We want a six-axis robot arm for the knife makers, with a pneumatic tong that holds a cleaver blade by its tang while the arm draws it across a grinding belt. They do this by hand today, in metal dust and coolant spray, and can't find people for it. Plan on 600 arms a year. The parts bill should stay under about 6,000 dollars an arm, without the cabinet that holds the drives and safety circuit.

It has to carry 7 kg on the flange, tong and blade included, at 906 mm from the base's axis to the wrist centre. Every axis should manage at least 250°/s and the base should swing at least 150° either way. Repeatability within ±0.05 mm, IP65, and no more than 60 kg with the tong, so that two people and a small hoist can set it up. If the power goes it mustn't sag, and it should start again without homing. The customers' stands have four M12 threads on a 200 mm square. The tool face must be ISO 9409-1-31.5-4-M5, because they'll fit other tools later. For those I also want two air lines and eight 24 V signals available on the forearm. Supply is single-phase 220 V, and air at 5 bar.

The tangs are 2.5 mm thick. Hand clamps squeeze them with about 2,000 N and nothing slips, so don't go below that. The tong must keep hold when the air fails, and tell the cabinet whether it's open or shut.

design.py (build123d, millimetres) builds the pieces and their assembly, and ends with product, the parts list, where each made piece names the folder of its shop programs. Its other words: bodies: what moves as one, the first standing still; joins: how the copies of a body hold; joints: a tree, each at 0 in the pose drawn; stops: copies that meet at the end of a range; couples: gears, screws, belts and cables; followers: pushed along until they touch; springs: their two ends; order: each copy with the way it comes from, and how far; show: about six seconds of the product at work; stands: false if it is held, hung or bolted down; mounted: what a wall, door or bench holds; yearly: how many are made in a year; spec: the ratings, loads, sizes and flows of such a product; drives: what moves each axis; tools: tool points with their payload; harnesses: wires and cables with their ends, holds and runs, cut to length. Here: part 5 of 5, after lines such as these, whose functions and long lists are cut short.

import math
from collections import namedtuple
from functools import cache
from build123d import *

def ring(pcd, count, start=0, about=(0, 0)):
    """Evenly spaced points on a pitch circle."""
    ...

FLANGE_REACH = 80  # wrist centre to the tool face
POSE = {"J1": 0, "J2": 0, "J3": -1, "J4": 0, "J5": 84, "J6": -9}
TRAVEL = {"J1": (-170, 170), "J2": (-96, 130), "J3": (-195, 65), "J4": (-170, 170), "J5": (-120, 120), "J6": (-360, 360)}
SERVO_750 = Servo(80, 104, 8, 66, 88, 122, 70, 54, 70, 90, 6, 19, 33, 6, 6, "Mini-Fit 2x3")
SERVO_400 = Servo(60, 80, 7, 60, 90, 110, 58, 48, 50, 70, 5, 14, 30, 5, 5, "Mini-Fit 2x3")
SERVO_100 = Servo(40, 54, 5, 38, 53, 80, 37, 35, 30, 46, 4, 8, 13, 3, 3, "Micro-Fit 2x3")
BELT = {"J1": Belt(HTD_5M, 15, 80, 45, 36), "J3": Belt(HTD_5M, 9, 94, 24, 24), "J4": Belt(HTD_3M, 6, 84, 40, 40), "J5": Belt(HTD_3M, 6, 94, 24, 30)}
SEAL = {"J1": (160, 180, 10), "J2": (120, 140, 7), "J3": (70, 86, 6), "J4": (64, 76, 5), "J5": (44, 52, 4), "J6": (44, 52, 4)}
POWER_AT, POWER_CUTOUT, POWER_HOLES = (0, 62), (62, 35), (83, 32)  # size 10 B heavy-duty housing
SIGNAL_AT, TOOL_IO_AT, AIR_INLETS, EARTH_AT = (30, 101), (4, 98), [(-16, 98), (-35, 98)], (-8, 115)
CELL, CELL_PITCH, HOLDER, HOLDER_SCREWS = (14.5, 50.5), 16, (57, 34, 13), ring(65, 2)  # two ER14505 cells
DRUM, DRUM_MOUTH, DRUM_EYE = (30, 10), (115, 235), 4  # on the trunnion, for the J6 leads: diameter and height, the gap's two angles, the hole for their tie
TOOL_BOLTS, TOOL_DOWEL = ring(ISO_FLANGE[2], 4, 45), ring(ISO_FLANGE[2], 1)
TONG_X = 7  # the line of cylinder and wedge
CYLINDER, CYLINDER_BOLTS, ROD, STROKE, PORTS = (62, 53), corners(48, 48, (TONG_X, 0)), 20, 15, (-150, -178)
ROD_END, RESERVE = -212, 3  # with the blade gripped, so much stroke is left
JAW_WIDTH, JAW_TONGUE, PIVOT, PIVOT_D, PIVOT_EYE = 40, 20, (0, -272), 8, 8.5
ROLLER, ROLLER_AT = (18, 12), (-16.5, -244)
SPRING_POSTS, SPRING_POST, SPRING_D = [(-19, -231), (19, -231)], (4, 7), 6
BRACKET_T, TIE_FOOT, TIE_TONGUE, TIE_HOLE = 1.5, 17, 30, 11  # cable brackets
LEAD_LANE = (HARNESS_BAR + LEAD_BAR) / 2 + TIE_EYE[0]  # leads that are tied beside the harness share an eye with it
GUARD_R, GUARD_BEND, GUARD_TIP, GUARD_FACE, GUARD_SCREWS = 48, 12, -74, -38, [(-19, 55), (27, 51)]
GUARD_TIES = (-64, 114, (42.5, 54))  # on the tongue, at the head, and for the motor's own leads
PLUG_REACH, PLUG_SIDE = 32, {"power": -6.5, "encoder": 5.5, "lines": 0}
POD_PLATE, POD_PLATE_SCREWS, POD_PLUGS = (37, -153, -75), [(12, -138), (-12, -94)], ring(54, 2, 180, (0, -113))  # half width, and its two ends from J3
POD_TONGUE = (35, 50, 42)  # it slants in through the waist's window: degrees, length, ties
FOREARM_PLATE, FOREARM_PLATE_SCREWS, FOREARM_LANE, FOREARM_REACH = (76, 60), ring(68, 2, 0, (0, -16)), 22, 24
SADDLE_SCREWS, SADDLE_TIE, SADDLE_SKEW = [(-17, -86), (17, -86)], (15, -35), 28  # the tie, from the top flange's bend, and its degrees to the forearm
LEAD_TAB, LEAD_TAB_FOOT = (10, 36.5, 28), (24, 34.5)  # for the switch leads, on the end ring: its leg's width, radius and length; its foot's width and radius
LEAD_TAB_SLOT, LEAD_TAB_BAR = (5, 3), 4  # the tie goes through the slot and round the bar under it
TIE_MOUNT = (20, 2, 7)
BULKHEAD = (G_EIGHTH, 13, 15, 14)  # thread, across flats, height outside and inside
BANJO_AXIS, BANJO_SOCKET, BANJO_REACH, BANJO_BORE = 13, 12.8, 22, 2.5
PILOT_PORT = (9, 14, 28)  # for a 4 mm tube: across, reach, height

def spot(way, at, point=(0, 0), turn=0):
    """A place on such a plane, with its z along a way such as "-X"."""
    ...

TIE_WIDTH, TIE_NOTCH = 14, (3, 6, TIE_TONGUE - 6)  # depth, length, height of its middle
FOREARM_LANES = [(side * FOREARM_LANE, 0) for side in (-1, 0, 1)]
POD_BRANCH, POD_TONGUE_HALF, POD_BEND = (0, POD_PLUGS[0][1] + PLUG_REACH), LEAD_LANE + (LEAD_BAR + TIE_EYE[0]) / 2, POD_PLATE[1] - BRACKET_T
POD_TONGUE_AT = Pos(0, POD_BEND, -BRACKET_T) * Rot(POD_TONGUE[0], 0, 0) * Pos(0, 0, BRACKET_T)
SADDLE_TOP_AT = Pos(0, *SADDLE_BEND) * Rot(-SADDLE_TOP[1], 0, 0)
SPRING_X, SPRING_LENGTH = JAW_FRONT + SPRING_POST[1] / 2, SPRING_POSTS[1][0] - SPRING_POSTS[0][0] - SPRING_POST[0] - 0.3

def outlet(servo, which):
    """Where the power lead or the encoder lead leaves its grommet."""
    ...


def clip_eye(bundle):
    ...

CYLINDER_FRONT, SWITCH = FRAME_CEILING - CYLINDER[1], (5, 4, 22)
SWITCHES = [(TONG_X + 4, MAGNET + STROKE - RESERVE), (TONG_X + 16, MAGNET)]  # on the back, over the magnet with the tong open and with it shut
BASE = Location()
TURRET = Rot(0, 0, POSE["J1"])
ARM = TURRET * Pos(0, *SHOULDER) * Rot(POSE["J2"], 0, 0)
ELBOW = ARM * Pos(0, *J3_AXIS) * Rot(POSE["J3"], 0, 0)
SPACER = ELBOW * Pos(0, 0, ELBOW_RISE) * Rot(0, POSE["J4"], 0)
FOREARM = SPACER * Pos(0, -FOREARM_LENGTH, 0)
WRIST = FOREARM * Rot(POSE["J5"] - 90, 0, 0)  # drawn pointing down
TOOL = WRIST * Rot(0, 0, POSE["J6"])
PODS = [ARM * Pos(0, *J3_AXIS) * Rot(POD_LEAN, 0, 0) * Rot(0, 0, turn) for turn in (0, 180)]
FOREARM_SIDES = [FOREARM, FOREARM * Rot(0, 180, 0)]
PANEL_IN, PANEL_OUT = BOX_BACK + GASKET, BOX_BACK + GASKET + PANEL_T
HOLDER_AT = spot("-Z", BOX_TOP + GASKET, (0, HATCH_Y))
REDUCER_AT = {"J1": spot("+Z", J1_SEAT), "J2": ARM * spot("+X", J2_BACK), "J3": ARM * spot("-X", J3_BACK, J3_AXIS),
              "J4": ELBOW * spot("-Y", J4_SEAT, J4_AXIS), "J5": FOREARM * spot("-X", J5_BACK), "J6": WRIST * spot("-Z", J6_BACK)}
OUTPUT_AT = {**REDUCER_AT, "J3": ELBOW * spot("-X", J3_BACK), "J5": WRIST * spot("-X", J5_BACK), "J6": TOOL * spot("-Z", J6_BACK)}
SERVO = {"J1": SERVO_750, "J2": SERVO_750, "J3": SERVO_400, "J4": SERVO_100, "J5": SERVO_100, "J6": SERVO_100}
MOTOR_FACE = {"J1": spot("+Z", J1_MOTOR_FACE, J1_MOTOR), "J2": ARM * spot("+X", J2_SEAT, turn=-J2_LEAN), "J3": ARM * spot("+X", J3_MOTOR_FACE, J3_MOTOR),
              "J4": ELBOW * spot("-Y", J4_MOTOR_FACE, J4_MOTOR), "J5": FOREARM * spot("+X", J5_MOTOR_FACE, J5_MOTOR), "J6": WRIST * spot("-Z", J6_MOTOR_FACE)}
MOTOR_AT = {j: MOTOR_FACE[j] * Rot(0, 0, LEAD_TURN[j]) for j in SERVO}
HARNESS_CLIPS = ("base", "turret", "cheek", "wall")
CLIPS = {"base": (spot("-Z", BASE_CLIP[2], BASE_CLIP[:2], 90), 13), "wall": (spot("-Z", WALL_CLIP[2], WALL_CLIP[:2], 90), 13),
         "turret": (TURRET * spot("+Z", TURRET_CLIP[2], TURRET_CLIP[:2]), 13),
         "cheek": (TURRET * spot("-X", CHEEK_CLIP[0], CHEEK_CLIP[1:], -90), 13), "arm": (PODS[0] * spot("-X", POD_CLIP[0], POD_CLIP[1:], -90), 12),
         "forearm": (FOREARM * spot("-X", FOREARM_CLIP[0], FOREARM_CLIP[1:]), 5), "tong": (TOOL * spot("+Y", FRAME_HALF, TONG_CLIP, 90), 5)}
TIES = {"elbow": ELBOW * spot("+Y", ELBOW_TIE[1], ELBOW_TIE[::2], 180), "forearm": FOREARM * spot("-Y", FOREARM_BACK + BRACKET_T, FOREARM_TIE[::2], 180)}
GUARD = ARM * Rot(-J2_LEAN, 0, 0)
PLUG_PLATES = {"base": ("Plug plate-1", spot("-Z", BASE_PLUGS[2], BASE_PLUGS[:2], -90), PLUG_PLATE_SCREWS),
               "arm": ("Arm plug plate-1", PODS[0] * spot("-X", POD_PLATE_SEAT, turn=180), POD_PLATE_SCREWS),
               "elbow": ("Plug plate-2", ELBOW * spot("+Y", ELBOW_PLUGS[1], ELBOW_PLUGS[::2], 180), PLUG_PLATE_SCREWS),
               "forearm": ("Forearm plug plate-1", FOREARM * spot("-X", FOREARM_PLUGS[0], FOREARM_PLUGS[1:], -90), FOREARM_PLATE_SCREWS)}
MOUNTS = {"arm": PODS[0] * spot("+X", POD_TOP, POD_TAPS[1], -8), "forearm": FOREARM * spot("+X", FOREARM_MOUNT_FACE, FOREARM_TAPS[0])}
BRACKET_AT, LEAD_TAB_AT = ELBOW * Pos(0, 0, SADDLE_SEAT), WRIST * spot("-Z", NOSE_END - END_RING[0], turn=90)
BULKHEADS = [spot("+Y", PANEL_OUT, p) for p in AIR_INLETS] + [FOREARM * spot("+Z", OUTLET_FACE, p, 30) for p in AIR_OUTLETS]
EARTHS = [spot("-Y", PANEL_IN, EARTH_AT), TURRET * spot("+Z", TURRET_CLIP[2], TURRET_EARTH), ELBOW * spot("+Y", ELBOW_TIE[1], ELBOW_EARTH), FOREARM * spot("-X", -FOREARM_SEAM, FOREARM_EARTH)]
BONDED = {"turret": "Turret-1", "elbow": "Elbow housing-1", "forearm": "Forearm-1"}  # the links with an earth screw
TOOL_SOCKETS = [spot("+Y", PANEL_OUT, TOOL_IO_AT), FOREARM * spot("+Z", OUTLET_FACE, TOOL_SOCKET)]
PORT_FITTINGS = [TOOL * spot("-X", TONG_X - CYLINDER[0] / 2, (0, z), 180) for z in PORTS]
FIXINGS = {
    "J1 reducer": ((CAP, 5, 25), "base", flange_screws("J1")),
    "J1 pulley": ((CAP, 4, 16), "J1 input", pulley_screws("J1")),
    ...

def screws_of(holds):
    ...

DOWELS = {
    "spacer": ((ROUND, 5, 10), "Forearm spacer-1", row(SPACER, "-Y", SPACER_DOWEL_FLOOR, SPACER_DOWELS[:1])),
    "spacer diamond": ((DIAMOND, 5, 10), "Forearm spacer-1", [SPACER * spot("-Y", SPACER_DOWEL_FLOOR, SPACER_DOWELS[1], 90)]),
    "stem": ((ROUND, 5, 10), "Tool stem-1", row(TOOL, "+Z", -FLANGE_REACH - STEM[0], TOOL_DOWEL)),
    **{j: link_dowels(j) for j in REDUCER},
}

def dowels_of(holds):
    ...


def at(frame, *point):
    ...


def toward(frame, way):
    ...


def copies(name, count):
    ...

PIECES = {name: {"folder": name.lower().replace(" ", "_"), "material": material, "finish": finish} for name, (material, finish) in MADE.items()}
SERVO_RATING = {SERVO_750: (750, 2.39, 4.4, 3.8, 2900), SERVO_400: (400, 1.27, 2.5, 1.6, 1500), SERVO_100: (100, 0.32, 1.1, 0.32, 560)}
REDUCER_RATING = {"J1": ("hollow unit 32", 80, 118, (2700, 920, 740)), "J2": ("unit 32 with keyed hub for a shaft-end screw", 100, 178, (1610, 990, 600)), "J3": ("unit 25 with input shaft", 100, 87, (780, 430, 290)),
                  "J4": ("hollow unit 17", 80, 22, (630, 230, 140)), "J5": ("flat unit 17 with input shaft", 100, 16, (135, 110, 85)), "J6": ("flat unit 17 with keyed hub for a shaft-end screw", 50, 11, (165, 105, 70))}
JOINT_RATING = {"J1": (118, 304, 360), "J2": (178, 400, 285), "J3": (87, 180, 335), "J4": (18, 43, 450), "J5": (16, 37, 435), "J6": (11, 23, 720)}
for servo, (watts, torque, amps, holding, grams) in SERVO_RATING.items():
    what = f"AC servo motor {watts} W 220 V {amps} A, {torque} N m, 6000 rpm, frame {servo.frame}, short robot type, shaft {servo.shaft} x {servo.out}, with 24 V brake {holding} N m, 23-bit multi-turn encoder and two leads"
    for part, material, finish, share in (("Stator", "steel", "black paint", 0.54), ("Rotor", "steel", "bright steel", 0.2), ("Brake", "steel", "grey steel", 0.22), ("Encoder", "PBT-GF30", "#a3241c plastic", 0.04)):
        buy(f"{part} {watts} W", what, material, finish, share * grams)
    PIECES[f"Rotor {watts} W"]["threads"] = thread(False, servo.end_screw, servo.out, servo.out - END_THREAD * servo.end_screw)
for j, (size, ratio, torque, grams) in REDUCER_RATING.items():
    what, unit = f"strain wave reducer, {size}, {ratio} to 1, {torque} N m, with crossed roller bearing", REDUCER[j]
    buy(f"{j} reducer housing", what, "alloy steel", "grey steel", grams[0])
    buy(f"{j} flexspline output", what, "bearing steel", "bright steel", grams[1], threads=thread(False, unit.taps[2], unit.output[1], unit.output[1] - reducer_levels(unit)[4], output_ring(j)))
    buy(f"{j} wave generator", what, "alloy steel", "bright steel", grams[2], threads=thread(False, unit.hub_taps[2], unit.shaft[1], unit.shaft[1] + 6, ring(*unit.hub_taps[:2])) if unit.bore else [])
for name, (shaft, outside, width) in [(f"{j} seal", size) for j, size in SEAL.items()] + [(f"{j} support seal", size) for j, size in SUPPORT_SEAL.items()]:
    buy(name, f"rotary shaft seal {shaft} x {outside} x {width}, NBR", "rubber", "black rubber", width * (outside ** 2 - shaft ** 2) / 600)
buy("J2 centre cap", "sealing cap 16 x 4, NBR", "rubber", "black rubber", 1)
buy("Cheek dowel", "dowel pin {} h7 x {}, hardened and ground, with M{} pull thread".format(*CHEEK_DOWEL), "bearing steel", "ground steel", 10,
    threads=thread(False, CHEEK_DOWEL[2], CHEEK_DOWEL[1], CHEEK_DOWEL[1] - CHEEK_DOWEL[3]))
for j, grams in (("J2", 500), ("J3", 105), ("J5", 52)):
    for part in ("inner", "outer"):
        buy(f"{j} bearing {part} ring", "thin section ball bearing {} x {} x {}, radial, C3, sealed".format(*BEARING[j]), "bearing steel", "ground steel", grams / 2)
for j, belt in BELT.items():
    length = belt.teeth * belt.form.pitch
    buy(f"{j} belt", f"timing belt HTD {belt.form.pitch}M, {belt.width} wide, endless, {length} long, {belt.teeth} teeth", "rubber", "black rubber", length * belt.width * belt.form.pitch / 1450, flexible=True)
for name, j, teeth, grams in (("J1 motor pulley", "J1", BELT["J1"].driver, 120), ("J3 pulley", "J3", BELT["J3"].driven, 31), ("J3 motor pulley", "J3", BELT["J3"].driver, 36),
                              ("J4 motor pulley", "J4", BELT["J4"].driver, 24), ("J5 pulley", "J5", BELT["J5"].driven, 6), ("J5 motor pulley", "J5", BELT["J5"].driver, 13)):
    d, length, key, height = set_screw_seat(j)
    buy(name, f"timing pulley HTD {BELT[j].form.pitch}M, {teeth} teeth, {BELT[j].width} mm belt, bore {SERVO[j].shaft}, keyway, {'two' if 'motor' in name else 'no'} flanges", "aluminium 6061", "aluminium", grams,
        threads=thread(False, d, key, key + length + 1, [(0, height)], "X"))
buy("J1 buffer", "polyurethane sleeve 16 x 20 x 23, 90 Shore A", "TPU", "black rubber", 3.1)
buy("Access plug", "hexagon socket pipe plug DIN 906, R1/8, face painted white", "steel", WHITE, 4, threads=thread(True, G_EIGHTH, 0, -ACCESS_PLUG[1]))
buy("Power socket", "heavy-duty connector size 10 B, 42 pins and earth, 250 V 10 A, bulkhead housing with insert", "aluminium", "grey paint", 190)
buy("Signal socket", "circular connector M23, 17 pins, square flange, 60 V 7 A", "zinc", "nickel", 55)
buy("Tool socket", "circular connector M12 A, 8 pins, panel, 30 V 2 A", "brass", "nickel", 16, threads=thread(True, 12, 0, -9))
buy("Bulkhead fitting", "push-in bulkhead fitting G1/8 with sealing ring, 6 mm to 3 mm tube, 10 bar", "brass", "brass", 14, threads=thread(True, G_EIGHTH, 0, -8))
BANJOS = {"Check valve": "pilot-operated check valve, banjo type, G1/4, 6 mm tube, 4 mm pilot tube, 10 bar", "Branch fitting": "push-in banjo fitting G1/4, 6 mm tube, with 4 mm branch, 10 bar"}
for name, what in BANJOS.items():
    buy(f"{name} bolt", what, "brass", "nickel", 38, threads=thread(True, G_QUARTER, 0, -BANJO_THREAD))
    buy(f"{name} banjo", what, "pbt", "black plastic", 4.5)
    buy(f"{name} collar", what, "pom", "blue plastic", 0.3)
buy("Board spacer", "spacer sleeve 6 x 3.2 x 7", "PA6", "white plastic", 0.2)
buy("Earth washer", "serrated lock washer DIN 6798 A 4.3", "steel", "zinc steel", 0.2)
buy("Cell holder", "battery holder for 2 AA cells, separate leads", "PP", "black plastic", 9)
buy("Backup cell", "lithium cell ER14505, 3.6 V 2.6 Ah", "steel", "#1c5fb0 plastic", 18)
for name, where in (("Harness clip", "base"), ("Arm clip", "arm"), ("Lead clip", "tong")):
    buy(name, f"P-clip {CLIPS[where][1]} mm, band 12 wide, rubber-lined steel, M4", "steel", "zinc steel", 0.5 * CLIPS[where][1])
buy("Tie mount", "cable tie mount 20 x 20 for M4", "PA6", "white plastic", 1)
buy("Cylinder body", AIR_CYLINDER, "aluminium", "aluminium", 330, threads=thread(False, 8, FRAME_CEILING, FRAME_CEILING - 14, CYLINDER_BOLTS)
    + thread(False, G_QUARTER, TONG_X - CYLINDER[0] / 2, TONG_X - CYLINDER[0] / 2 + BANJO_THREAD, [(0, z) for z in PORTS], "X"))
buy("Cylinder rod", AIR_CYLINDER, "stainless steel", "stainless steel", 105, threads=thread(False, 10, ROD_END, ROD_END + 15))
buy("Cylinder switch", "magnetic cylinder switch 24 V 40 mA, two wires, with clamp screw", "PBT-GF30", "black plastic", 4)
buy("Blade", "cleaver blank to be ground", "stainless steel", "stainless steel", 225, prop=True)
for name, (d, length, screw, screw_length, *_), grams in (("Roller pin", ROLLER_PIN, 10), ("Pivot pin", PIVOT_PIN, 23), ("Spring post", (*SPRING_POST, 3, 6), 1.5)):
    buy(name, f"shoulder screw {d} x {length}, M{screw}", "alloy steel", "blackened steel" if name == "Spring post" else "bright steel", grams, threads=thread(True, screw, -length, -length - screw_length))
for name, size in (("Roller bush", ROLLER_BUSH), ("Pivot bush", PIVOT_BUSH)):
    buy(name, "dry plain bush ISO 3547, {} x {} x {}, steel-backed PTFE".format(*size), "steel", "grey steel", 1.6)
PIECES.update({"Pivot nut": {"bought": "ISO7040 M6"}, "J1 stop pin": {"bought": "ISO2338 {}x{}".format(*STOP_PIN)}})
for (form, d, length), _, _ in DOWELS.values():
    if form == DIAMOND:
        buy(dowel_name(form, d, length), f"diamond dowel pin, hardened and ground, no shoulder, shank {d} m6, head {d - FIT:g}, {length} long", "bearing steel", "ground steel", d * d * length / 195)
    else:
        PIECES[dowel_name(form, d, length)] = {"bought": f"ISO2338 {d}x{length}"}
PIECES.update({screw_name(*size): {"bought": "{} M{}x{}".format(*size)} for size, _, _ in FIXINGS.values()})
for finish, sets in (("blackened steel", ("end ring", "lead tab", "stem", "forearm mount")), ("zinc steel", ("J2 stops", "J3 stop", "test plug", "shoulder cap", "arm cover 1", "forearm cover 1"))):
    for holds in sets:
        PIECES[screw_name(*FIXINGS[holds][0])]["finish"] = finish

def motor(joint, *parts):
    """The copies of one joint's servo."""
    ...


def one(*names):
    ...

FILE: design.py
BODIES = {
    "base": one("Base", "J1 reducer housing", "J1 belt"),
    "turret": one("Turret", "Support cheek", "Shoulder cover", "Shoulder gasket", "Turret lid", "Lid gasket", "Shoulder cap", "Cap gasket", "Earth washer-2", "J1 flexspline output", "J2 flexspline output", "J2 bearing inner ring", "J2 seal",
                  "J1 cable tube", "Harness clip-2", "Harness clip-3", "J1 wear ring", "J2 wear ring", "J1 pressure ring", "J2 pressure ring", "J2 centre cap", *copies("Cheek dowel", 2)),
    "arm": one("Lower arm", *copies("Arm cover", 2), *copies("Arm gasket", 2), *motor("J2"), *motor("J3"), "J2 reducer housing", "J3 reducer housing", "J2 motor flange", "J3 motor plate", "J3 belt",
               "J2 bearing outer ring", "J3 bearing inner ring", "J3 hub", "J3 seal", "J2 support seal", "Arm clip", "J2 cable guard", "Arm plug plate", "Tie mount-1"),
    "elbow": one("Elbow housing", "Elbow cap", "Elbow gasket", *motor("J4"), "J3 flexspline output", "J4 reducer housing", "J4 motor plate", "J4 belt", "J3 bearing outer ring", "J3 support seal",
                 "J3 pressure ring", "Earth washer-3", "Cable bracket-1", "Plug plate-2", "Conduit bracket"),
    "forearm": one("Forearm spacer", "Forearm", *copies("Forearm cover", 2), *copies("Forearm gasket", 2), *motor("J5"), "J4 flexspline output", "J5 reducer housing", "J5 motor plate", "J5 belt", "J4 seal", "J5 seal",
                   "J4 cable tube", "J5 bearing outer ring", "Lead clip-1", "Cable bracket-2", "Forearm plug plate", "Tie mount-2", "Tool socket-2", "Bulkhead fitting-3", "Bulkhead fitting-4",
                   "J5 support seal", "Earth washer-4", *copies("Access plug", 4)),
    "wrist": one("Wrist body", "Wrist end ring", *motor("J6"), "J5 flexspline output", "J6 reducer housing", "J6 motor flange", "J5 trunnion", "J5 bearing inner ring", "J6 seal", "Lead tab"),
    "flange": one("Tool flange", "J6 flexspline output", "Tool stem", "Tong frame", "Lead clip-2", "Cylinder body", *copies("Cylinder switch", 2), "Check valve bolt", "Branch fitting bolt",
                  "Fixed jaw", "Wear plate", "Pivot pin", "Pivot nut", "Jaw spring", "Spring post-2", "Finger-1", "Blade"),  # only the grip holds the blade, which drops when the tong opens
    "wedge": one("Cylinder rod", "Wedge"),
    "jaw": one("Lever jaw", *copies("Pivot bush", 2), "Roller pin", "Spring post-1", "Finger-2"),
    "roller": one("Roller", "Roller bush"),
    **{f"swivel {k}": one(f"{name} banjo", f"{name} collar") for k, name in enumerate(BANJOS, 1)},
}
MOTOR_PULLEY = {j: f"{j} motor pulley-1" for j in BELT}
for j in SERVO:
    BODIES[f"{j} rotor"] = [*motor(j, "Rotor"), MOTOR_PULLEY.get(j, f"{j} wave generator-1")]
    if j in BELT:
        BODIES[f"{j} input"] = one(f"{j} wave generator", f"{j} pulley")
for holds, (_, body, _) in FIXINGS.items():
    BODIES[body] += screws_of(holds)
for holds, (_, seat, _) in DOWELS.items():
    next(body for body in BODIES.values() if seat in body).extend(dowels_of(holds))

# Each axis: the link that it stands on, the one that it moves, the one that carries its motor, its place and its direction.
CHAIN = {"J1": ("base", "turret", "base", TURRET, "+Z"), "J2": ("turret", "arm", "arm", ARM, "+X"), "J3": ("arm", "elbow", "arm", ELBOW, "+X"),
         "J4": ("elbow", "forearm", "elbow", SPACER, "+Y"), "J5": ("forearm", "wrist", "forearm", WRIST, "+X"), "J6": ("wrist", "flange", "wrist", TOOL, "+Z")}
JOINTS, COUPLES, DRIVES = [], [], []
for j, (on, moves, carrier, frame, way) in CHAIN.items():
    axis, first = toward(frame, way), f"{j} input" if j in BELT else f"{j} rotor"
    JOINTS.append({"name": j, "type": "hinge", "on": on, "moves": moves, "at": at(REDUCER_AT[j]), "axis": axis, "range": [end - POSE[j] for end in TRAVEL[j]]})
    JOINTS.append({"name": f"{j} rotor", "type": "hinge", "on": carrier, "moves": f"{j} rotor", "at": at(MOTOR_FACE[j]), "axis": axis})
    COUPLES.append({"follows": first, "drive": j, "ratio": REDUCER_RATING[j][1] * (1 if carrier == moves else -1), "between": one(f"{j} wave generator", f"{j} {'reducer housing' if carrier == moves else 'flexspline output'}"), "unit": True})
    if j in BELT:
        JOINTS.append({"name": first, "type": "hinge", "on": carrier, "moves": first, "at": at(REDUCER_AT[j]), "axis": axis})
        COUPLES.append({"follows": f"{j} rotor", "drive": first, "between": [MOTOR_PULLEY[j], f"{j} pulley-1"], "belt": f"{j} belt-1"})
    DRIVES.append({"joint": j, "by": motor(j, "Stator", "Rotor"), **dict(zip(("rated", "peak", "speed"), JOINT_RATING[j])), "brake": True})
JOINTS += [{"name": "grip", "type": "slide", "on": "flange", "moves": "wedge", "at": at(TOOL, TONG_X, 0, CYLINDER_FRONT), "axis": toward(TOOL, "-Z"), "range": [RESERVE - STROKE, 0]},
           {"name": "jaw", "type": "hinge", "on": "flange", "moves": "jaw", "at": at(TOOL, TONG_X, *PIVOT), "axis": toward(TOOL, "-X"), "range": [0, 5.8]},
           {"name": "roller", "type": "hinge", "on": "jaw", "moves": "roller", "at": at(TOOL, TONG_X, *ROLLER_AT), "axis": toward(TOOL, "+X")}]
# The banjos swivel stiffly on their O-rings
JOINTS += [{"name": f"swivel {k}", "type": "hinge", "on": "flange", "moves": f"swivel {k}", "at": at(port), "axis": toward(port, "+Z"), "slack": True} for k, port in enumerate(PORT_FITTINGS, 1)]
DRIVES.append({"joint": "grip", "by": one("Cylinder body", "Cylinder rod"), "rated": 980, "peak": 980, "speed": 100})  # at 5 bar; wedge and lever make 2600 N of it on the tang


def put(names, frame, way, travel):
    return {"put": [names] if isinstance(names, str) and names[0] == "@" else one(*([names] if isinstance(names, str) else names)), "from": toward(frame, way), "travel": travel}


def lead(names, frame, *moves):
    """A piece that comes by several straight moves, given from its place outward."""
    return {"put": names, "path": [[round(v * travel, 3) for v in toward(frame, way)] for way, travel in moves]}


def drive(holds, travel=40):
    return put(screws_of(holds), FIXINGS[holds][2][0], "+Z", travel)


def group(name, first, *steps):
    return {"group": name, "steps": [{"put": one(*first)}, *steps]}


def reducer(joint):
    return one(f"{joint} reducer housing", f"{joint} flexspline output", f"{joint} wave generator")


def bearing(joint):
    return one(f"{joint} bearing inner ring", f"{joint} bearing outer ring")


def output_dowel_step(joint):
    """The bare link lies on the press's anvil; a keyed punch turns each dowel's lands, and stops at its height."""
    return put(dowels_of(joint), OUTPUT_AT[joint], "-Z", 60)


def belt_motor(joint, way, travel):
    """Motor, plate and pulley are joined on the bench, and the slack belt is hung on. They go in as one, the belt sliding on to the flangeless driven pulley.
    The plate is pulled to the belt's tension, and its screws then hold it."""
    face = MOTOR_FACE[joint]
    return [group(f"{joint} motor", motor(joint) + motor(joint, "Rotor"), put(f"{joint} motor plate", face, "+Z", 50), drive(f"{joint} motor", 130), put(MOTOR_PULLEY[joint], face, "+Z", 50), drive(f"{joint} motor pulley"),
                  {"put": [f"{joint} belt-1"], "in_place": "opened"}),
            put(f"@{joint} motor", face, way, travel), drive(f"{joint} motor plate", travel)]


def direct_drive(joint, *last):
    """The wave generator's screw is driven through the hole in the reducer's output."""
    face = MOTOR_FACE[joint]
    return group(f"{joint} drive", motor(joint) + motor(joint, "Rotor"), put(f"{joint} motor flange", face, "+Z", 50), drive(f"{joint} motor", 130), put(reducer(joint), face, "+Z", 60),
                 drive(f"{joint} hub"), *last)


def hollow_drive(joint):
    return [group(f"{joint} reducer", reducer(joint), put(f"{joint} pulley", REDUCER_AT[joint], "-Z", 30), drive(f"{joint} pulley")), put(f"@{joint} reducer", REDUCER_AT[joint], "+Z", 120), drive(f"{joint} reducer", 60)]


def cover(gasket, name, holds, frame, way):
    return [put(gasket, frame, way, 60), put(name, frame, way, 60), drive(holds)]


def fasten(name, place, holds, travel=80, way="+Z"):
    return [put(name, place, way, travel), drive(holds, travel)]


def plug_plate(where, travel=80):
    name, place, _ = PLUG_PLATES[where]
    return fasten(name, place, f"{where} plug plate", travel)


COVER_PLUGS = {"arm plugs": "Arm cover", "forearm plugs": "Forearm cover"}  # they shut the spare threads for tie mounts
TONG = group(
    "tong", ["Tong frame"], put("Tool stem", TOOL, "+Z", 20), drive("frame", 120), put(dowels_of("stem"), TOOL, "+Z", 20),
    group("cylinder", ["Cylinder body", "Cylinder rod"], drive("wedge"), put("Wedge", TOOL, "-Z", 20), *[put([f"{name} {part}" for part in ("bolt", "banjo", "collar")], TOOL, "-X", 20) for name in BANJOS],
          put(copies("Cylinder switch", 2), TOOL, "-Z", 60)),
    put("@cylinder", TOOL, "-X", 100), drive("cylinder", 80), *fasten("Lead clip-2", CLIPS["tong"][0], "tong clip"),
    group("fixed jaw", ["Fixed jaw"], *fasten("Wear plate", TOOL, "wear plate", 40, "-Y"), put("Finger-1", TOOL, "+X", 50), drive("fixed finger")), put("@fixed jaw", TOOL, "-Z", 70), drive("fixed jaw"),
    group("roller", ["Roller"], put("Roller bush", TOOL, "+X", 20)),
    group("lever jaw", ["Lever jaw"], put("Pivot bush-1", TOOL, "+X", 30), put("Pivot bush-2", TOOL, "-X", 30), put("@roller", TOOL, "-Y", 30), put("Roller pin", TOOL, "+X", 50), put("Finger-2", TOOL, "+X", 50), drive("lever finger")),
    put("@lever jaw", TOOL, "-Y", 50), put("Pivot pin", TOOL, "+X", 70), put("Pivot nut", TOOL, "-X", 30), put("Jaw spring", TOOL, "+X", 40), put(copies("Spring post", 2), TOOL, "+X", 40))
ORDER = [
    {"put": ["Base-1"]},
    *hollow_drive("J1"), put("J1 seal", BASE, "+Z", 40), *belt_motor("J1", "-Z", 200), *fasten("Harness clip-1", CLIPS["base"][0], "base clip", 100),
    *fasten("Harness clip-4", CLIPS["wall"][0], "wall clip", 100), *plug_plate("base"),
    put("J1 stop pin", BASE, "+Z", 60), put("J1 buffer", BASE, "+Z", 40),
    group("turret", ["Turret"], output_dowel_step("J1"), output_dowel_step("J2"), put("J1 wear ring", TURRET, "-Z", 20), put("J2 seal", TURRET, "-X", 220)),
    put("@turret", TURRET, "+Z", 60), *fasten("J1 pressure ring", TURRET, "J1 output", 260), put("J1 cable tube", TURRET, "+Z", 340), drive("J1 tube", 260),
    lead(["Harness clip-2"], TURRET, ("+Z", 1), ("+X", 10), ("+Z", 260)), drive("turret clip", 260), *fasten("Earth washer-2", EARTHS[1], "turret earth", 260),
    put("Lid gasket", TURRET, "+Z", 220), *fasten("Turret lid", TURRET, "turret lid", 220),  # the harness is through J1 by now, and is led on as each link is added
    direct_drive("J2", put("J2 centre cap", ARM, "+X", 20)),
    group("lower arm", ["Lower arm"], lead(["J2 cable guard-1"], GUARD, ("-X", 0.5), ("-Z", 75), ("-X", 80)), drive("guard", 80), put("@J2 drive", ARM, "+X", 180), drive("J2 reducer", 60), drive("J2 stops"),
          put(bearing("J2"), ARM, "-X", 50), put("J2 support seal", ARM, "-X", 30), put("J3 seal", ARM, "+X", 60), *plug_plate("arm"), *fasten("Arm clip", CLIPS["arm"][0], "arm clip"), drive("waist plug")),
    put("@lower arm", ARM, "-X", 240), *fasten("J2 pressure ring", TURRET, "J2 output", 40, "+X"),
    group("support cheek", ["Support cheek"], put("J2 wear ring", TURRET, "+X", 40)),
    put("@support cheek", TURRET, "-X", 80), drive("support cheek", 70),  # the arm is swung once before the cheek's bolts are tightened
    put(copies("Cheek dowel", 2), TURRET, "-X", 60),  # their holes are reamed through cheek and turret just before
    *fasten("Harness clip-3", CLIPS["cheek"][0], "cheek clip"),
    group("elbow", ["Elbow housing"], output_dowel_step("J3"), put(bearing("J3"), ELBOW, "-X", 30), put("J3 support seal", ELBOW, "-X", 30), drive("J3 stop")),
    put("@elbow", ARM, "+Z", 160), put(reducer("J3"), ARM, "+X", 80), drive("J3 reducer", 60), *fasten("J3 pressure ring", ELBOW, "J3 output", 180, "-X"), put("J3 hub", ARM, "-X", 90), drive("J3 hub", 60),
    put("J3 pulley", ARM, "+X", 40), drive("J3 pulley", 80), *belt_motor("J3", "+Z", 170),
    *hollow_drive("J4"), *belt_motor("J4", "-Z", 150), *fasten("Cable bracket-1", TIES["elbow"], "elbow bracket"), *plug_plate("elbow"), *fasten("Earth washer-3", EARTHS[2], "elbow earth"),
    group("spacer", ["Forearm spacer"], output_dowel_step("J4"), put("J4 seal", SPACER, "+Y", 20), put(dowels_of("spacer") + dowels_of("spacer diamond"), SPACER, "-Y", 20)),
    put("@spacer", SPACER, "-Y", 40), drive("J4 output", 120), put("J4 cable tube", SPACER, "-Y", 200), drive("J4 tube", 120),
    group("forearm", ["Forearm"], *fasten("Cable bracket-2", TIES["forearm"], "forearm bracket", 40, "-Z"), put("J5 seal", FOREARM, "+X", 30), put("J5 support seal", FOREARM, "-X", 30), put(bearing("J5"), FOREARM, "-X", 30)),
    put("@forearm", FOREARM, "-Y", 40), drive("forearm", 280), put(copies("Access plug", 4), FOREARM, "-Y", 130),
    group("wrist", ["Wrist body"], output_dowel_step("J5")),
    put("@wrist", WRIST, "-Y", 100), put(reducer("J5"), FOREARM, "+X", 40), drive("J5 reducer"), drive("J5 output", 100), put("J5 trunnion", WRIST, "-X", 40), drive("J5 trunnion"),
    put("J5 pulley", FOREARM, "+X", 30), drive("J5 pulley", 60), *belt_motor("J5", "+Z", 110), *plug_plate("forearm"),
    *fasten("Lead clip-1", CLIPS["forearm"][0], "forearm clip"), *fasten("Earth washer-4", EARTHS[3], "forearm earth"),
    direct_drive("J6"), put("@J6 drive", WRIST, "-Z", 120),  # its leads go ahead of it, along their groove and out through the trunnion
    group("end ring", ["Wrist end ring"], put("J6 seal", WRIST, "-Z", 20)), put("@end ring", WRIST, "-Z", 20), drive("end ring"), *fasten("Lead tab", LEAD_TAB_AT, "lead tab", 40),
    group("tool flange", ["Tool flange"], output_dowel_step("J6")), put("@tool flange", TOOL, "-Z", 20), drive("J6 output"), drive("test plug"),
    put("Tool socket-2", FOREARM, "+Z", 30), put("Bulkhead fitting-3", FOREARM, "+Z", 30), put("Bulkhead fitting-4", FOREARM, "+Z", 30),
    group("connector plate", ["Connector plate"], put(["Tool socket-1", *copies("Bulkhead fitting", 2)], BASE, "+Y", 30), put(["Power socket", "Signal socket"], BASE, "+Y", 30), drive("power socket"), drive("signal socket"),
          put(copies("Board spacer", 4), BASE, "-Y", 20), put("Encoder board", BASE, "-Y", 20), drive("board"), *fasten("Earth washer-1", EARTHS[0], "earth")),
    *cover("Connector gasket", "@connector plate", "connector plate", BASE, "+Y"),
    group("battery hatch", ["Battery hatch"], *fasten("Cell holder", HOLDER_AT, "cell holder"), put(copies("Backup cell", 2), HOLDER_AT, "+Z", 30)),
    *cover("Hatch gasket", "@battery hatch", "battery hatch", BASE, "+Z"),
    *cover("Bottom gasket", "Bottom plate", "bottom plate", BASE, "-Z"),
    *cover("Cap gasket", "Shoulder cap", "shoulder cap", TURRET, "+X"),
    *cover("Shoulder gasket", "Shoulder cover", "shoulder cover", TURRET, "-X"),
    *[step for k, side in enumerate(PODS, 1) for step in cover(f"Arm gasket-{k}", f"Arm cover-{k}", f"arm cover {k}", side, "+X")],
    *cover("Elbow gasket", "Elbow cap", "elbow cap", ELBOW, "+Y"),
    *[step for k, side in enumerate(FOREARM_SIDES, 1) for step in cover(f"Forearm gasket-{k}", f"Forearm cover-{k}", f"forearm cover {k}", side, "+X")],
    *[put([name], place, "+Z", 20) for holds in COVER_PLUGS for name, place in zip(screws_of(holds), FIXINGS[holds][2])],
    *fasten("Tie mount-1", MOUNTS["arm"], "arm mount"), *fasten("Tie mount-2", MOUNTS["forearm"], "forearm mount"), *fasten("Conduit bracket", ELBOW, "conduit bracket"),
    TONG, put("@tong", TOOL, "-Z", 20),
    *[lead([name], TOOL, ("-Z", 14), ("+Y" if y > 0 else "-Y", 60)) for name, (_, y) in zip(screws_of("stem"), TOOL_BOLTS)],  # with an angled key, like any tool
    put("Blade", TOOL, "-Z", 30),
]


# ================================================================ wiring
# The cabinet, with the mains switch and fuses, is left out: its cables plug into the connector plate.
#   Drives: six servo drives on a 310 V bus give U, V, W through the power socket: 4.4 A to J1 and J2, 2.5 A to J3, 1.1 A to J4 to J6, three times that for seconds.
#   Brakes: 24 V, 0.4 A at most, one output of the safety board each, through the power socket. They close without current.
#   Stop circuit: the two channels of the stop button and the door switch have the drives halt the arm. Safety timers then drop the brake outputs,
#     and take the torque off all drives once the brakes have had time to grip, even if a drive hasn't obeyed.
#   Tong valve: 5/2 with two 24 V coils, which stays put without current. The door switch cuts its opening coil while the guard door is open.
#   Encoders: 5 V 0.75 A and six RS-485 pairs through the signal socket and the encoder board, which adds 3.6 V from the backup cells.
#   Earth: from the power socket by AWG18 to each motor and, by wires of their own, to screws in connector plate, turret, elbow and forearm. The longest way, to J6, has 0.06 ohm.
#   Motors: each has a power lead and a screened encoder lead. Their plugs are tied to plates in the connector box (J1), under the left arm cover (J2, J3), the elbow cap (J4) and the left forearm cover (J5, J6).
#   Tool: two air lines, and eight 24 V lines in two screened cables, run inside to the forearm; the screens end on the earthed shells of both sockets.
#     The two cylinder switches reach the cabinet's 24 V inputs through the outer conduit.
ENCODER_CORES, ENCODER_AMPS = (("+5V", "red"), ("GND", "black"), ("{}_D+", "blue"), ("{}_D-", "violet"), ("VBAT", "brown"), ("SCREEN", "grey")), 0.125
MOTOR_CORES = (("{}_U", "red"), ("{}_V", "white"), ("{}_W", "black"), ("PE", "green-yellow"), ("{}_BRAKE+", "yellow"), ("{}_BRAKE-", "blue"))
TOOL_CORES = ("white", "brown", "green", "yellow", "grey", "pink", "blue", "red")
MOTOR_WIRE = {SERVO_750: "AWG20", SERVO_400: "AWG22", SERVO_100: "AWG26"}
EARTH_WIRE, ENCODER_PLUG, TOOL_PLUG = "AWG18", "DF11 2x3", "DF11 2x5"

# Where each unit's plug pairs lie: the plate's link, the place on the plate
BERTHS = {"J1": ("base", (0, 0), PLUG_REACH), **{j: ("arm", pair, PLUG_REACH) for j, pair in zip(("J2", "J3"), POD_PLUGS)}, "J4": ("elbow", (0, 0), PLUG_REACH),
          **{unit: ("forearm", lane, FOREARM_REACH) for unit, lane in zip(("J5", "J6", "tool"), FOREARM_LANES)}}
PLUGS = {**{j: {"power": SERVO[j].plug, "encoder": ENCODER_PLUG} for j in SERVO}, "tool": {"lines": TOOL_PLUG}}
HOUSING = {"Mini-Fit": (11, 5.5), "Micro-Fit": (8, 4), "DF11": (4, 3)}  # a half's length, and the height of its middle over the plate
LEADS, BRANCH, TRUNK = 5, 6.4, 12.8  # across one unit's leads, those of two, and the harness in the lower arm
BOARD_PLUGS = {"J1": (-26, -8), "J2": (-2, -8), "J3": (24, -8), "J4": (2, 16)}
BOARD_PINS = {"J1": [net.format(j) for j in list(SERVO)[:3] for net, _ in ENCODER_CORES], "J2": [net.format(j) for j in list(SERVO)[3:] for net, _ in ENCODER_CORES],
              "J3": ["+5V_IN", "+5V_IN", "GND", "GND", *[net.format(j) for j in SERVO for net, _ in ENCODER_CORES[2:4]], "SCREEN"], "J4": ["CELL1", "GND", "CELL2", "GND"]}


def end(on, by, frame, point, out, **more):
    return {"on": on, "by": by, "at": at(frame, *point), "out": toward(frame, out), **more}


def berth(unit):
    where, point, _ = BERTHS[unit]
    return PLUG_PLATES[where][1] * Pos(*point, BRACKET_T)


def plug_half(unit, which, way, mates, **more):
    by, place = PLUGS[unit][which], berth(unit)
    return {"by": by, "mates": mates, "body": BERTHS[unit][0], "at": at(place, PLUG_SIDE[which], 0, HOUSING[by.split()[0]][1]), "out": toward(place, way), "row": toward(place, "+X"), "keyed": "numbered sleeves", **more}


def harness_plug(unit, which):
    """Above the base the harness is threaded with its bare crimped contacts, which pass the tubes of J1 and J4; they click into their housings at the plate."""
    return plug_half(unit, which, "+Y", f"{lead_name(unit)}.{which} plug", **({} if unit == "J1" else {"after": PLUGGED_AFTER[unit], "fitted_in_place": True}))


def lead_plug(unit, which, **more):
    return plug_half(unit, which, "-Y", f"Arm.{unit} {which}", **more)


def lead_name(unit):
    return f"{unit.capitalize()} leads"


def tail(unit, which):
    """The free length between a plug and its tie."""
    return round(math.hypot(BERTHS[unit][2] - HOUSING[PLUGS[unit][which].split()[0]][0], 1.2 * PLUG_SIDE[which]) + 0.1, 1)


def motor_end(joint, which):
    return end(*motor(joint, "Brake" if which == "power" else "Encoder"), "lead", MOTOR_AT[joint], outlet(SERVO[joint], which), "+X")


def socket_end(on, by, frame, pins):
    """The contacts at the back of a panel socket."""
    return end(on, by, frame, (0, 0, -9), "-Z", pins={str(k): at(frame, *pin, -9) for k, pin in enumerate(pins, 1)})


def clip_hold(copy, where):
    place, bundle = CLIPS[where]
    return {"by": copy, "at": at(place, *clip_eye(bundle)), "along": toward(place, "+X")}


def tie_on(copy, frame, point, way):
    return {"tie": copy, "at": at(frame, *point), "along": toward(frame, way)}


def tie_hold(copy, where, bundle):
    return tie_on(copy, TIES[where], (0, -TIE_HOLE - bundle / 2, TIE_NOTCH[2]), "+Z")


def plug_tie(unit, side):
    """On the harness's side of a unit's plugs (1), or on that of its leads (-1)."""
    where, _, reach = BERTHS[unit]
    return tie_on(PLUG_PLATES[where][0], berth(unit), (0, side * reach, LEADS / 2), "+Y")


def guard_tie(point, bundle):
    return tie_on("J2 cable guard-1", GUARD, (GUARD_FACE + bundle / 2, *point), "+Z")


def window_tie(lane, bundle):
    copy, place, _ = PLUG_PLATES["arm"]
    return tie_on(copy, place * POD_TONGUE_AT, (lane, -POD_TONGUE[2], BRACKET_T + bundle / 2), "+Y")


def past(frame, *points):
    return [at(frame, *point) for point in points]


def tied(*via):
    return {"via": list(via), "cover": "ties"}


def sleeved(*via):
    """Across a joint the wires lie loose and greased in a braid, so that each twists by itself."""
    return {"via": list(via), "cover": "braid"}


def encoder_cable(joint, start, to, first=0):
    return {"kind": "5x0.08 screened twisted-pair FEP robot cable with drain", "d": 2.3, "from": start, "to": to,
            "cores": [[net.format(joint), str(first + n), str(n), colour, ENCODER_AMPS if n < 3 else 0.02] for n, (net, colour) in enumerate(ENCODER_CORES, 1)]}


def power_wires(joint, start, to, first=0):
    servo = SERVO[joint]
    sizes, amps = [MOTOR_WIRE[servo]] * 3 + [EARTH_WIRE, "AWG26", "AWG26"], [SERVO_RATING[servo][2]] * 3 + [0, 0.4, 0.4]
    return [[net.format(joint), f"{start}.{first + n}", f"{to}.{n}", f"{sizes[n - 1]} {colour} PTFE flex 600 V", amps[n - 1]] for n, (net, colour) in enumerate(MOTOR_CORES, 1)]


def tool_cables(start, to):
    cores = [[f"TOOL{n}", str(n), str(n), colour, 0.5] for n, colour in enumerate(TOOL_CORES, 1)]
    return [{"kind": "4x0.08 screened twisted-pair FEP robot cable 600 V with drain", "d": 2.5, "from": start, "to": to, "cores": [*four, ["TOOL_SCREEN", drain, drain, "black"]]}
            for four, drain in ((cores[:4], "9"), (cores[4:], "10"))]


def motor_leads(joint, power, encoder, *onward, **holds):
    """power, encoder: each lead's length and points as far as the first hold. onward: the runs on which they go on together to their plate."""
    holds["plate"] = plug_tie(joint, -1)
    first = next(iter(holds))
    return {"name": lead_name(joint), "after": PLUGGED_AFTER[joint], "holds": holds,
            "ends": {name: half for which in PLUGS[joint] for name, half in ((which, motor_end(joint, which)), (f"{which} plug", lead_plug(joint, which)))},
            "runs": [sleeved("power", *power, first), ["encoder", *encoder, first], *onward, *[["plate", tail(joint, which), f"{which} plug"] for which in PLUGS[joint]]],
            "wires": power_wires(joint, "power", "power plug"), "cables": [encoder_cable(joint, "encoder", "encoder plug")]}


PLUGGED_AFTER = {"J1": "Plug plate-1", "J2": "@J3 motor", "J3": "@J3 motor", "J4": "Earth washer-3", "J5": "Earth washer-4", "J6": "@J6 drive", "tool": "Tool socket-2"}
POWER_PINS = [(7 * (3 - k // 6), 4.5 * (2.5 - k % 6)) for k in range(42)] + [(-27, 0)]
M12_PINS, M23_PINS = ring(5.5, 7) + [(0, 0)] + ring(10, 2, 90), ring(14, 11) + ring(7, 5) + [(0, 0)]  # the M12's last two are the tags of its shell
ARM_HARNESS = {
    "name": "Arm", "after": "Earth washer-2",
    "ends": {"power": socket_end("Power socket-1", "ferrule", spot("+Y", PANEL_OUT, POWER_AT), POWER_PINS),
             "earth": end("Connector plate-1", "ring M4", BASE, (EARTH_AT[0], PANEL_IN, EARTH_AT[1]), "-X", row=[0, -1, 0]),
             **{f"{link} earth": end(copy, "ring M4", place, (0, 0, 0), way, row=toward(place, "+Z"), after=f"Earth washer-{k}") for k, (link, copy), place, way in zip((2, 3, 4), BONDED.items(), EARTHS[1:], ("+Y", "-X", "+X"))},
             **{f"board {k}": {"board": "Encoder board-1", "ref": f"J{k}", "keyed": "numbered sleeves"} for k in (1, 2)},
             "tool": socket_end("Tool socket-1", "solder", TOOL_SOCKETS[0], M12_PINS),
             **{f"air {k}": end(f"Bulkhead fitting-{k}", "fitting", place, (0, 0, -BULKHEAD[3]), "-Z", **({"after": "Bulkhead fitting-4"} if k > 2 else {})) for k, place in enumerate(BULKHEADS, 1)},
             **{f"{unit} {which}": harness_plug(unit, which) for unit in PLUGS for which in PLUGS[unit]}},
    "holds": {"box": {"at": [8, 160, 112], "along": [-1, 0, 0]}, **{where: clip_hold(f"Harness clip-{k}", where) for k, where in enumerate(HARNESS_CLIPS, 1)},
              "hub": tie_on("J2 cable guard-1", GUARD, (GUARD_TIES[0], 0, GUARD_R - BRACKET_T - TRUNK / 2), "+X"), "waist": guard_tie((0, GUARD_TIES[1]), TRUNK), "window": window_tie(0, TRUNK),
              "pod": clip_hold("Arm clip-1", "arm"), "branch": tie_on(*PLUG_PLATES["arm"][:2], (*POD_BRANCH, BRACKET_T + BRANCH / 2), "+Y"),
              "elbow": tie_hold("Cable bracket-1", "elbow", 10), "forearm": tie_hold("Cable bracket-2", "forearm", 10), **{f"{unit} plate": plug_tie(unit, 1) for unit in PLUGS}},
    "runs": [tied("power", 105, [-12, 184, 64], [-20, 164, 90], "box"), ["earth", 105, [-38, 196, 117], [-26, 166, 114], "box"], ["board 1", 65, "box"], ["board 2", 70, [-16, 172, 130], "box"],
             ["tool", 75, [-14, 176, 102], "box"], ["air 1", 57, "box"], ["air 2", 70, "box"], ["box", 135, [42, 158, 92], [48, 160, 50], [48, 172, 30], "J1 plate"],
             tied("box", 180, [46, 162, 80], [20, 166, 50], [-20, 156, 46], "wall", 80, "base"),  # the service loop lets the connector plate stand 100 mm off
             sleeved("base", 480, [-50, -20, 60], [-25, -72, 48], [22, -62, 44], [18, -18, 62], [0, 0, 130], [3, 0, 205], [-8, -2, 240], "turret"), tied("turret", 95, [-80, -14, 254], "cheek"),
             ["turret", 100, [-58, -12, 246], [-52, -24, 245], [-30, -22, 245], [-8, -18, 244], "turret earth"],
             sleeved("cheek", 152, [-103, -26, 350], [-96, -20, 403], "hub"),
             sleeved("hub", 97, *past(GUARD, (-37.4, 0, 45.9), (-31.6, 0, 70)), "waist"), tied("waist", 147, "window", 90, "pod"),
             sleeved("pod", 330, *past(ELBOW, (-101, 0, -45), (-82, 0, -2), (-42, 0, 2), (4, 0, 2), (26, 28, 0), (22, 62, 4), (8, 73, 24)), "elbow"),
             sleeved("elbow", 290, "forearm"),  # straight along J4, so that all of it shares the twist
             ["pod", 43, "branch"], *[["branch", 51, at(berth(j), -BERTHS[j][1][0] / 2, PLUG_REACH + 16, 6), f"{j} plate"] for j in ("J2", "J3")],
             ["elbow", 125, *past(ELBOW, (-8, 12, 36), (-26, 6, 44), (-28, 32, 52)), "J4 plate"], ["elbow", 106, *past(ELBOW, (-14, 8, 38), (-32, 16, 56)), "elbow earth"],
             *[["forearm", length, *past(FOREARM, (-13, 176, 0.3 * z), (-33, 187, 0.7 * z)), f"{unit} plate"] for unit, length, (z, _) in zip(("J5", "J6", "tool"), (85, 80, 90), FOREARM_LANES)],
             ["forearm", 48, "air 3"], ["forearm", 52, "air 4"], ["tool plate", 110, *past(FOREARM, (-45, 147, 31), (-49, 110, 28)), "forearm earth"],
             *[[f"{unit} plate", tail(unit, which), f"{unit} {which}"] for unit in PLUGS for which in PLUGS[unit]]],
    "wires": [*[wire for k, j in enumerate(SERVO) for wire in power_wires(j, "power", f"{j} power", 6 * k)],
              ["PE", f"power.{len(POWER_PINS)}", "earth.1", "AWG16 green-yellow PTFE 600 V"],
              *[["PE", f"power.{6 * len(SERVO) + k}", f"{link} earth.1", f"{EARTH_WIRE} green-yellow PTFE flex 600 V"] for k, link in enumerate(BONDED, 1)]],
    "cables": [*[encoder_cable(j, f"board {k // 3 + 1}", f"{j} encoder", k % 3 * 6) for k, j in enumerate(SERVO)], *tool_cables("tool", "tool lines"),
               *[{"kind": "PU hose 3x2.1 black", "d": 3, "from": f"air {k}", "to": f"air {k + 2}"} for k in (1, 2)]],
}
# The J6 leads are tied to the trunnion's drum, and wind on and off it like a clock spring.
COIL_X = -48.5
WRIST_COIL = [(COIL_X, *ring(2 * r, 1, angle)[0]) for angle, r in ((310, 20), (0, 25), (45, 28), (90, 29), (135, 29), (180, 29), (225, 29), (270, 29), (320, 34))]
MOTOR_LEADS = [
    motor_leads("J1", (110, [0, 150, 46], [-34, 150, 34], [-48, 166, 28]), (110, [-2, 142, 36], [-34, 148, 28], [-48, 166, 26])),
    motor_leads("J2", (65, *past(GUARD, (-30, 50, 16))), (65, *past(GUARD, (-38, 44, 16))), tied("barrel", 75, *past(GUARD, (-34, 36, 86)), "waist", 150, "window", 60, "plate"),
                barrel=guard_tie(GUARD_TIES[2], LEADS), waist=guard_tie((LEAD_LANE, GUARD_TIES[1]), LEADS), window=window_tie(-LEAD_LANE, LEADS)),
    motor_leads("J3", (85, *past(ARM, (-16, 4, 216))), (70, *past(ARM, (-26, 4, 222))), ["window", 60, "plate"], window=window_tie(LEAD_LANE, LEADS)),
    motor_leads("J4", (75, *past(ELBOW, (-31, 10, -42), (-26, 36, -54))), (65, *past(ELBOW, (-32, 20, -42), (-28, 38, -54)))),
    motor_leads("J5", (70, *past(FOREARM, (-18, 98, -34), (-40, 104, -28))), (80, *past(FOREARM, (-28, 96, -33), (-43, 104, -27)))),
    motor_leads("J6", (50, *past(WRIST, (-4, 30, -8), (-14, 26, -14))), (65, *past(WRIST, (-3, 32, 4), (-10.5, 35.5, -5.5), (-19, 23, -14))),
                sleeved("fork", 77, *past(WRIST, (-28, 2, 9), (-38, -4, 9), (-46, -16, 1)), "drum", 252, *past(FOREARM, *WRIST_COIL), "clip", 60, "plate"),
                fork={"at": at(WRIST, -19.5, 8, -4.5), "along": toward(WRIST * Rot(30, -6, 0), "+Z")},
                drum=tie_on("J5 trunnion-1", WRIST, (COIL_X + 2, 0, -DRUM[0] / 2 - 2.3), "+Y"), clip=clip_hold("Lead clip-1", "forearm")),
]
TOOL_LEAD = {
    "name": lead_name("tool"), "after": PLUGGED_AFTER["tool"],
    "ends": {"socket": socket_end("Tool socket-2", "lead", TOOL_SOCKETS[1], M12_PINS), "lines plug": lead_plug("tool", "lines", fitted_in_place=True)}, "holds": {"plate": plug_tie("tool", -1)},
    "runs": [["socket", 120, *past(FOREARM, (-17, 156, 25), (-15, 124, 25), (-30, 105, 24)), "plate", tail("tool", "lines"), "lines plug"]], "cables": tool_cables("socket", "lines plug"),
}
ENCODER_LINK = {
    "name": "Encoder link", "after": "Encoder board-1",
    "ends": {"socket": socket_end("Signal socket-1", "solder", spot("+Y", PANEL_OUT, SIGNAL_AT), M23_PINS), "board": {"board": "Encoder board-1", "ref": "J3"}},
    "runs": [{"via": ["socket", 75, [28, 178, 120], "board"], "cover": "twisted"}],
    "wires": [[net, f"socket.{n}", f"board.{n}", f"AWG26 {colour} PTFE", 3 * ENCODER_AMPS if n < 5 else 0.02]
              for n, (net, colour) in enumerate(zip(BOARD_PINS["J3"], ["red", "red", "black", "black", *["blue", "violet"] * 6, "grey"]), 1)],
}
BACKUP_LEAD = {
    "name": "Backup lead", "after": "Hatch gasket-1",
    "ends": {"holder": end("Cell holder-1", "lead", HOLDER_AT, (HOLDER[0] / 2 - 1.5, 0, HOLDER[2]), "+Z", row=[0, 1, 0], pitch=2), "board": {"board": "Encoder board-1", "ref": "J4"}},
    "runs": [["holder", 150, [36, 168, 160], [12, 164, 150], [-8, 176, 160], "board"]],
    "wires": [[net, f"holder.{n}", f"board.{n}", f"AWG26 {'red' if n % 2 else 'black'}", 0.001] for n, net in enumerate(BOARD_PINS["J4"], 1)],
}


def air_tube(k, colour, length, *points):
    """From the top of the forearm, past the wrist, to one port of the cylinder."""
    return {"name": f"{colour.title()} air tube", "runs": [["forearm", length, *points, "port"]], "cables": [{"kind": f"{colour} PU hose 6x4", "d": 6, "from": "forearm", "to": "port"}],
            "ends": {"forearm": end(f"Bulkhead fitting-{5 - k}", "fitting", BULKHEADS[-k], (0, 0, BULKHEAD[2]), "+Z"),
                     "port": end(f"{list(BANJOS)[k - 1]} collar-1", "fitting", PORT_FITTINGS[k - 1], (BANJO_REACH, 0, BANJO_AXIS), "+X")}}


CONDUIT = (12, 16.6)  # bore, outside
MOUTH, MOUTH_TURN, MOUTH_DIP = (34, -59, -145), -36, 48  # where the conduit ends, from the wrist's centre, and the way it points there
SWITCH_LEADS, LEAD_COIL = 4.8, 47  # across the pair, and across its slack turn round the stem
# The conduit's mouth hangs free on the switches' two leads. These are tied to the wrist, so the conduit follows J4 and J5 only; past the tie their slack winds round
# the stem with J6, and a clip on the frame keeps their pull off the switches. The mouth keeps its place on the wrist, though the leads let it give way
# The dress is hung for the grinding job: it reaches the ends of every travel, but flexes too hard there to go so far in every cycle.
SWITCH_CONDUIT = {
    "name": "Switch conduit",
    "ends": {"cabinet": {"by": "open", "at": [170, 565, 15], "out": [0, -1, 0]},
             **{f"switch {k}": end(f"Cylinder switch-{k}", "lead", TOOL, (x, CYLINDER[0] / 2 + SWITCH[1] - 1.3, z + SWITCH[2] / 2), "+Z") for k, (x, z) in enumerate(SWITCHES, 1)}},
    "holds": {"arm": tie_on("Tie mount-1", MOUNTS["arm"], (0, 0, TIE_MOUNT[2] + CONDUIT[1] / 2), "+Y"),
              "elbow": tie_on("Conduit bracket-1", BRACKET_AT * SADDLE_TOP_AT * Pos(*SADDLE_TIE) * Rot(0, 0, -SADDLE_SKEW), (0, 0, CONDUIT[1] / 2), "-Y"),
              "mouth": {"at": at(WRIST, *MOUTH), "along": toward(WRIST * Rot(0, 0, MOUTH_TURN) * Rot(-MOUTH_DIP, 0, 0), "+Y")},
              "wrist": tie_on("Lead tab-1", LEAD_TAB_AT, (0, SWITCH_LEADS / 2 - LEAD_TAB[1], LEAD_TAB[2] - LEAD_TAB_BAR / 2), "-X"),
              "tong": clip_hold("Lead clip-2", "tong")},
    "runs": [{"via": ["cabinet", 1180, [170, 330, 11], [170, 180, 15], [165, 100, 60], [160, 80, 180], [150, 70, 380], "arm", 350, [125, 10, 835], [100, -20, 910], [60, -85, 945],
                      "elbow", 606, [-20, -235, 970], [-50, -320, 980], [-60, -405, 970], [-55, -480, 935], [-35, -540, 875], [0, -560, 800], "mouth"], "cover": f"conduit {CONDUIT[0]}"},
             ["mouth", 120, *past(WRIST, (54, -53, -155), (66, -44, -132), (52, -26, -104)),
              "wrist", 222, *past(WRIST, *[(*ring(LEAD_COIL, 1, 75 * k)[0], -95 - 4 * k) for k in range(1, 6)]), "tong"],
             ["tong", 14.5, "switch 1"], ["tong", 29, "switch 2"]],
    "cables": [{"kind": "2x0.14 grey robot cable", "d": 2.4, "from": "cabinet", "to": f"switch {k}", "cores": [["+24V", str(2 * k - 1), "1", "brown", 0.01], [net, str(2 * k), "2", "blue", 0.01]]}
               for k, net in enumerate(("TONG_OPEN", "TONG_SHUT"), 1)],
}
PILOT_TUBE = {
    "name": "Pilot tube", "after": "@cylinder", "runs": [["Check valve", 90, *past(TOOL, (-52, 36, -164)), "Branch fitting"]], "cables": [{"kind": "PU hose 4x2.5 black", "d": 4, "from": "Check valve", "to": "Branch fitting"}],
    "ends": {name: end(f"{name} bolt-1", "fitting", port, (-PILOT_PORT[1], 0, PILOT_PORT[2]), "-X") for name, port in zip(BANJOS, PORT_FITTINGS)},
}

HARNESSES = [ARM_HARNESS, *MOTOR_LEADS, TOOL_LEAD, ENCODER_LINK, BACKUP_LEAD, SWITCH_CONDUIT, PILOT_TUBE,
             air_tube(1, "orange", 628, [12, -325, 1000], [0, -420, 1005], [-15, -520, 930], [-28, -590, 830], [-38, -600, 760], [-42, -550, 718]),
             air_tube(2, "blue", 655, [0, -325, 995], [-10, -420, 998], [-22, -516, 924], [-34, -584, 826], [-42, -590, 745], [-42, -550, 695])]

BEARING_SEATS = {"J2": "Lower arm", "J3": "Elbow housing", "J5": "Forearm"}
# Anaerobic compounds: retaining compound or thread locker; flange sealant on the metal joints that have no gasket; thread sealant where a thread runs through to the outside.
RETAINED = [*[(f"{j} bearing outer ring", seat) for j, seat in BEARING_SEATS.items()], ("J1 wear ring", "Turret"), ("J2 wear ring", "Support cheek"), (*screws_of("wedge"), "Cylinder rod"),
            *[(dowel, "Support cheek") for dowel in copies("Cheek dowel", 2)]]
FLANGE_SEALED = [("Support cheek", "Turret"), ("J2 motor flange", "Lower arm"), ("J2 reducer housing", "J2 motor flange"), ("J3 hub", "Lower arm"), ("J3 flexspline output", "Elbow housing"),
                 ("J4 reducer housing", "Elbow housing"), ("Forearm", "Forearm spacer"), ("J5 flexspline output", "Wrist body"), ("J5 trunnion", "Wrist body"), ("J6 motor flange", "Wrist body"),
                 ("J6 reducer housing", "J6 motor flange"), ("Wrist end ring", "J6 reducer housing"), ("Tool flange", "J6 flexspline output")]
THREAD_SEALED = [*[(plug, f"{name}-{k}") for holds, name in COVER_PLUGS.items() for plug, k in zip(screws_of(holds), (1, 2, 2))], *[(plug, "Forearm") for plug in copies("Access plug", 4)],
                 *[(screw, seat) for seat, sets in (("Lower arm", ["waist plug"]), ("Forearm", ["J5 reducer"]), ("Wrist body", ["test plug"]), ("Arm cover", ["arm mount"]), ("Forearm cover", ["forearm mount"]),
                                                    ("Connector plate", ["power socket", "signal socket", "board"]), ("Battery hatch", ["cell holder"])) for holds in sets for screw in screws_of(holds)]]

product = {
    "name": "Six-axis industrial robot arm, 7 kg at 906 mm, with pneumatic tong",
    "yearly": 600,
    "pieces": PIECES,
    "bodies": BODIES,
    # Lip seals are sold over size, and are drawn as fitted
    "joins": [*[[f"{j} seal-1", f"{seat}-1", "press"] for j, seat in zip(SEAL, ("Base", "Turret", "Lower arm", "Forearm spacer", "Forearm", "Wrist end ring"))],
              *[[f"{j} support seal-1", f"{seat}-1", "press"] for j, seat in BEARING_SEATS.items()], ["J2 centre cap-1", "J2 flexspline output-1", "press"],
              *[[dowel, seat, "press"] for holds, (_, seat, _) in DOWELS.items() for dowel in dowels_of(holds)], ["J1 stop pin-1", "Base-1", "press"], ["J1 buffer-1", "J1 stop pin-1", "press"],
              ["Roller bush-1", "Roller-1", "press"], *[[bush, "Lever jaw-1", "press"] for bush in copies("Pivot bush", 2)],
              *[[*one(*pair), "glue"] for pair in RETAINED + FLANGE_SEALED + THREAD_SEALED],
              *[[cell, "Cell holder-1", "snap"] for cell in copies("Backup cell", 2)], *[[switch, "Cylinder body-1", "clamp"] for switch in copies("Cylinder switch", 2)]],
    "joints": JOINTS,
    "couples": COUPLES,
    "drives": DRIVES,
    "followers": [{"joint": "jaw", "between": one("Roller", "Wedge"), "toward": 1}],
    "stops": [{"joint": "grip", "at": RESERVE - STROKE, "between": one("Cylinder rod", "Cylinder body")},
              {"joint": "grip", "at": 0, "between": one("Wedge", "Roller")}],  # the blade stops jaw and roller; with no blade the piston runs on by the reserve
    "springs": [{"copy": "Jaw spring-1", "from": ["flange", at(TOOL, SPRING_X, SPRING_LENGTH / 2, SPRING_POSTS[0][1])],
                 "to": ["jaw", at(TOOL, SPRING_X, -SPRING_LENGTH / 2, SPRING_POSTS[0][1])]}],
    "tools": [{"on": "Tool flange-1", "at": at(TOOL, 0, 0, -FLANGE_REACH), "payload_kg": 7}],
    "harnesses": HARNESSES,
    "order": ORDER,
    "show": [{"move": {"J1": -45, "J2": 25, "J3": -10, "J5": -9}, "seconds": 1.2},
             {"move": {"J1": -25, "J2": 38, "J3": -30, "J4": 35, "J5": -30, "J6": 50}, "seconds": 1.2},
             {"move": {"J1": 20, "J2": 10, "J3": -35, "J4": 0, "J5": -60, "J6": -90}, "seconds": 1.1},
             {"move": {"J1": 45, "J2": 35, "J3": -20, "J4": -35, "J5": -25, "J6": -50}, "seconds": 1.1},
             {"move": {j: 0 for j in CHAIN}, "seconds": 1.2},
             {"move": {"grip": RESERVE - STROKE}, "seconds": 0.3}, {"move": {"grip": 0}, "seconds": 0.3}],
    "stands": False,
    "mounted": ["Base-1"],
    "spec": {"grams": 52000,
             "volts": 220, "ip": 65, "mates": [["Tool flange-1", "PCD 31.5"], ["Base-1", "holes 200"]],
             # Only tubes and cylinder carry the 5 bar; the housings see 0.1 bar, once, in the leak test.
             "loads": [{"on": "Tool flange-1", "newtons": 70, "way": [0, 0, -1], "at": at(TOOL, 0, 0, -FLANGE_REACH)}, {"in": "Cylinder body-1", "bar": 5}, {"in": "Base-1", "bar": 0.1}],
             # The air comes from a 5/2 valve in the cabinet through the arm's hoses; only its last stretch is listed
             "flows": [{"of": "air", "bar": 5, "in": at(port, BANJO_REACH - 2, 0, BANJO_AXIS), "out": at(TOOL, TONG_X - 20, 0, z), "bore": 2} for port, z in zip(PORT_FITTINGS, PORTS)]},
}
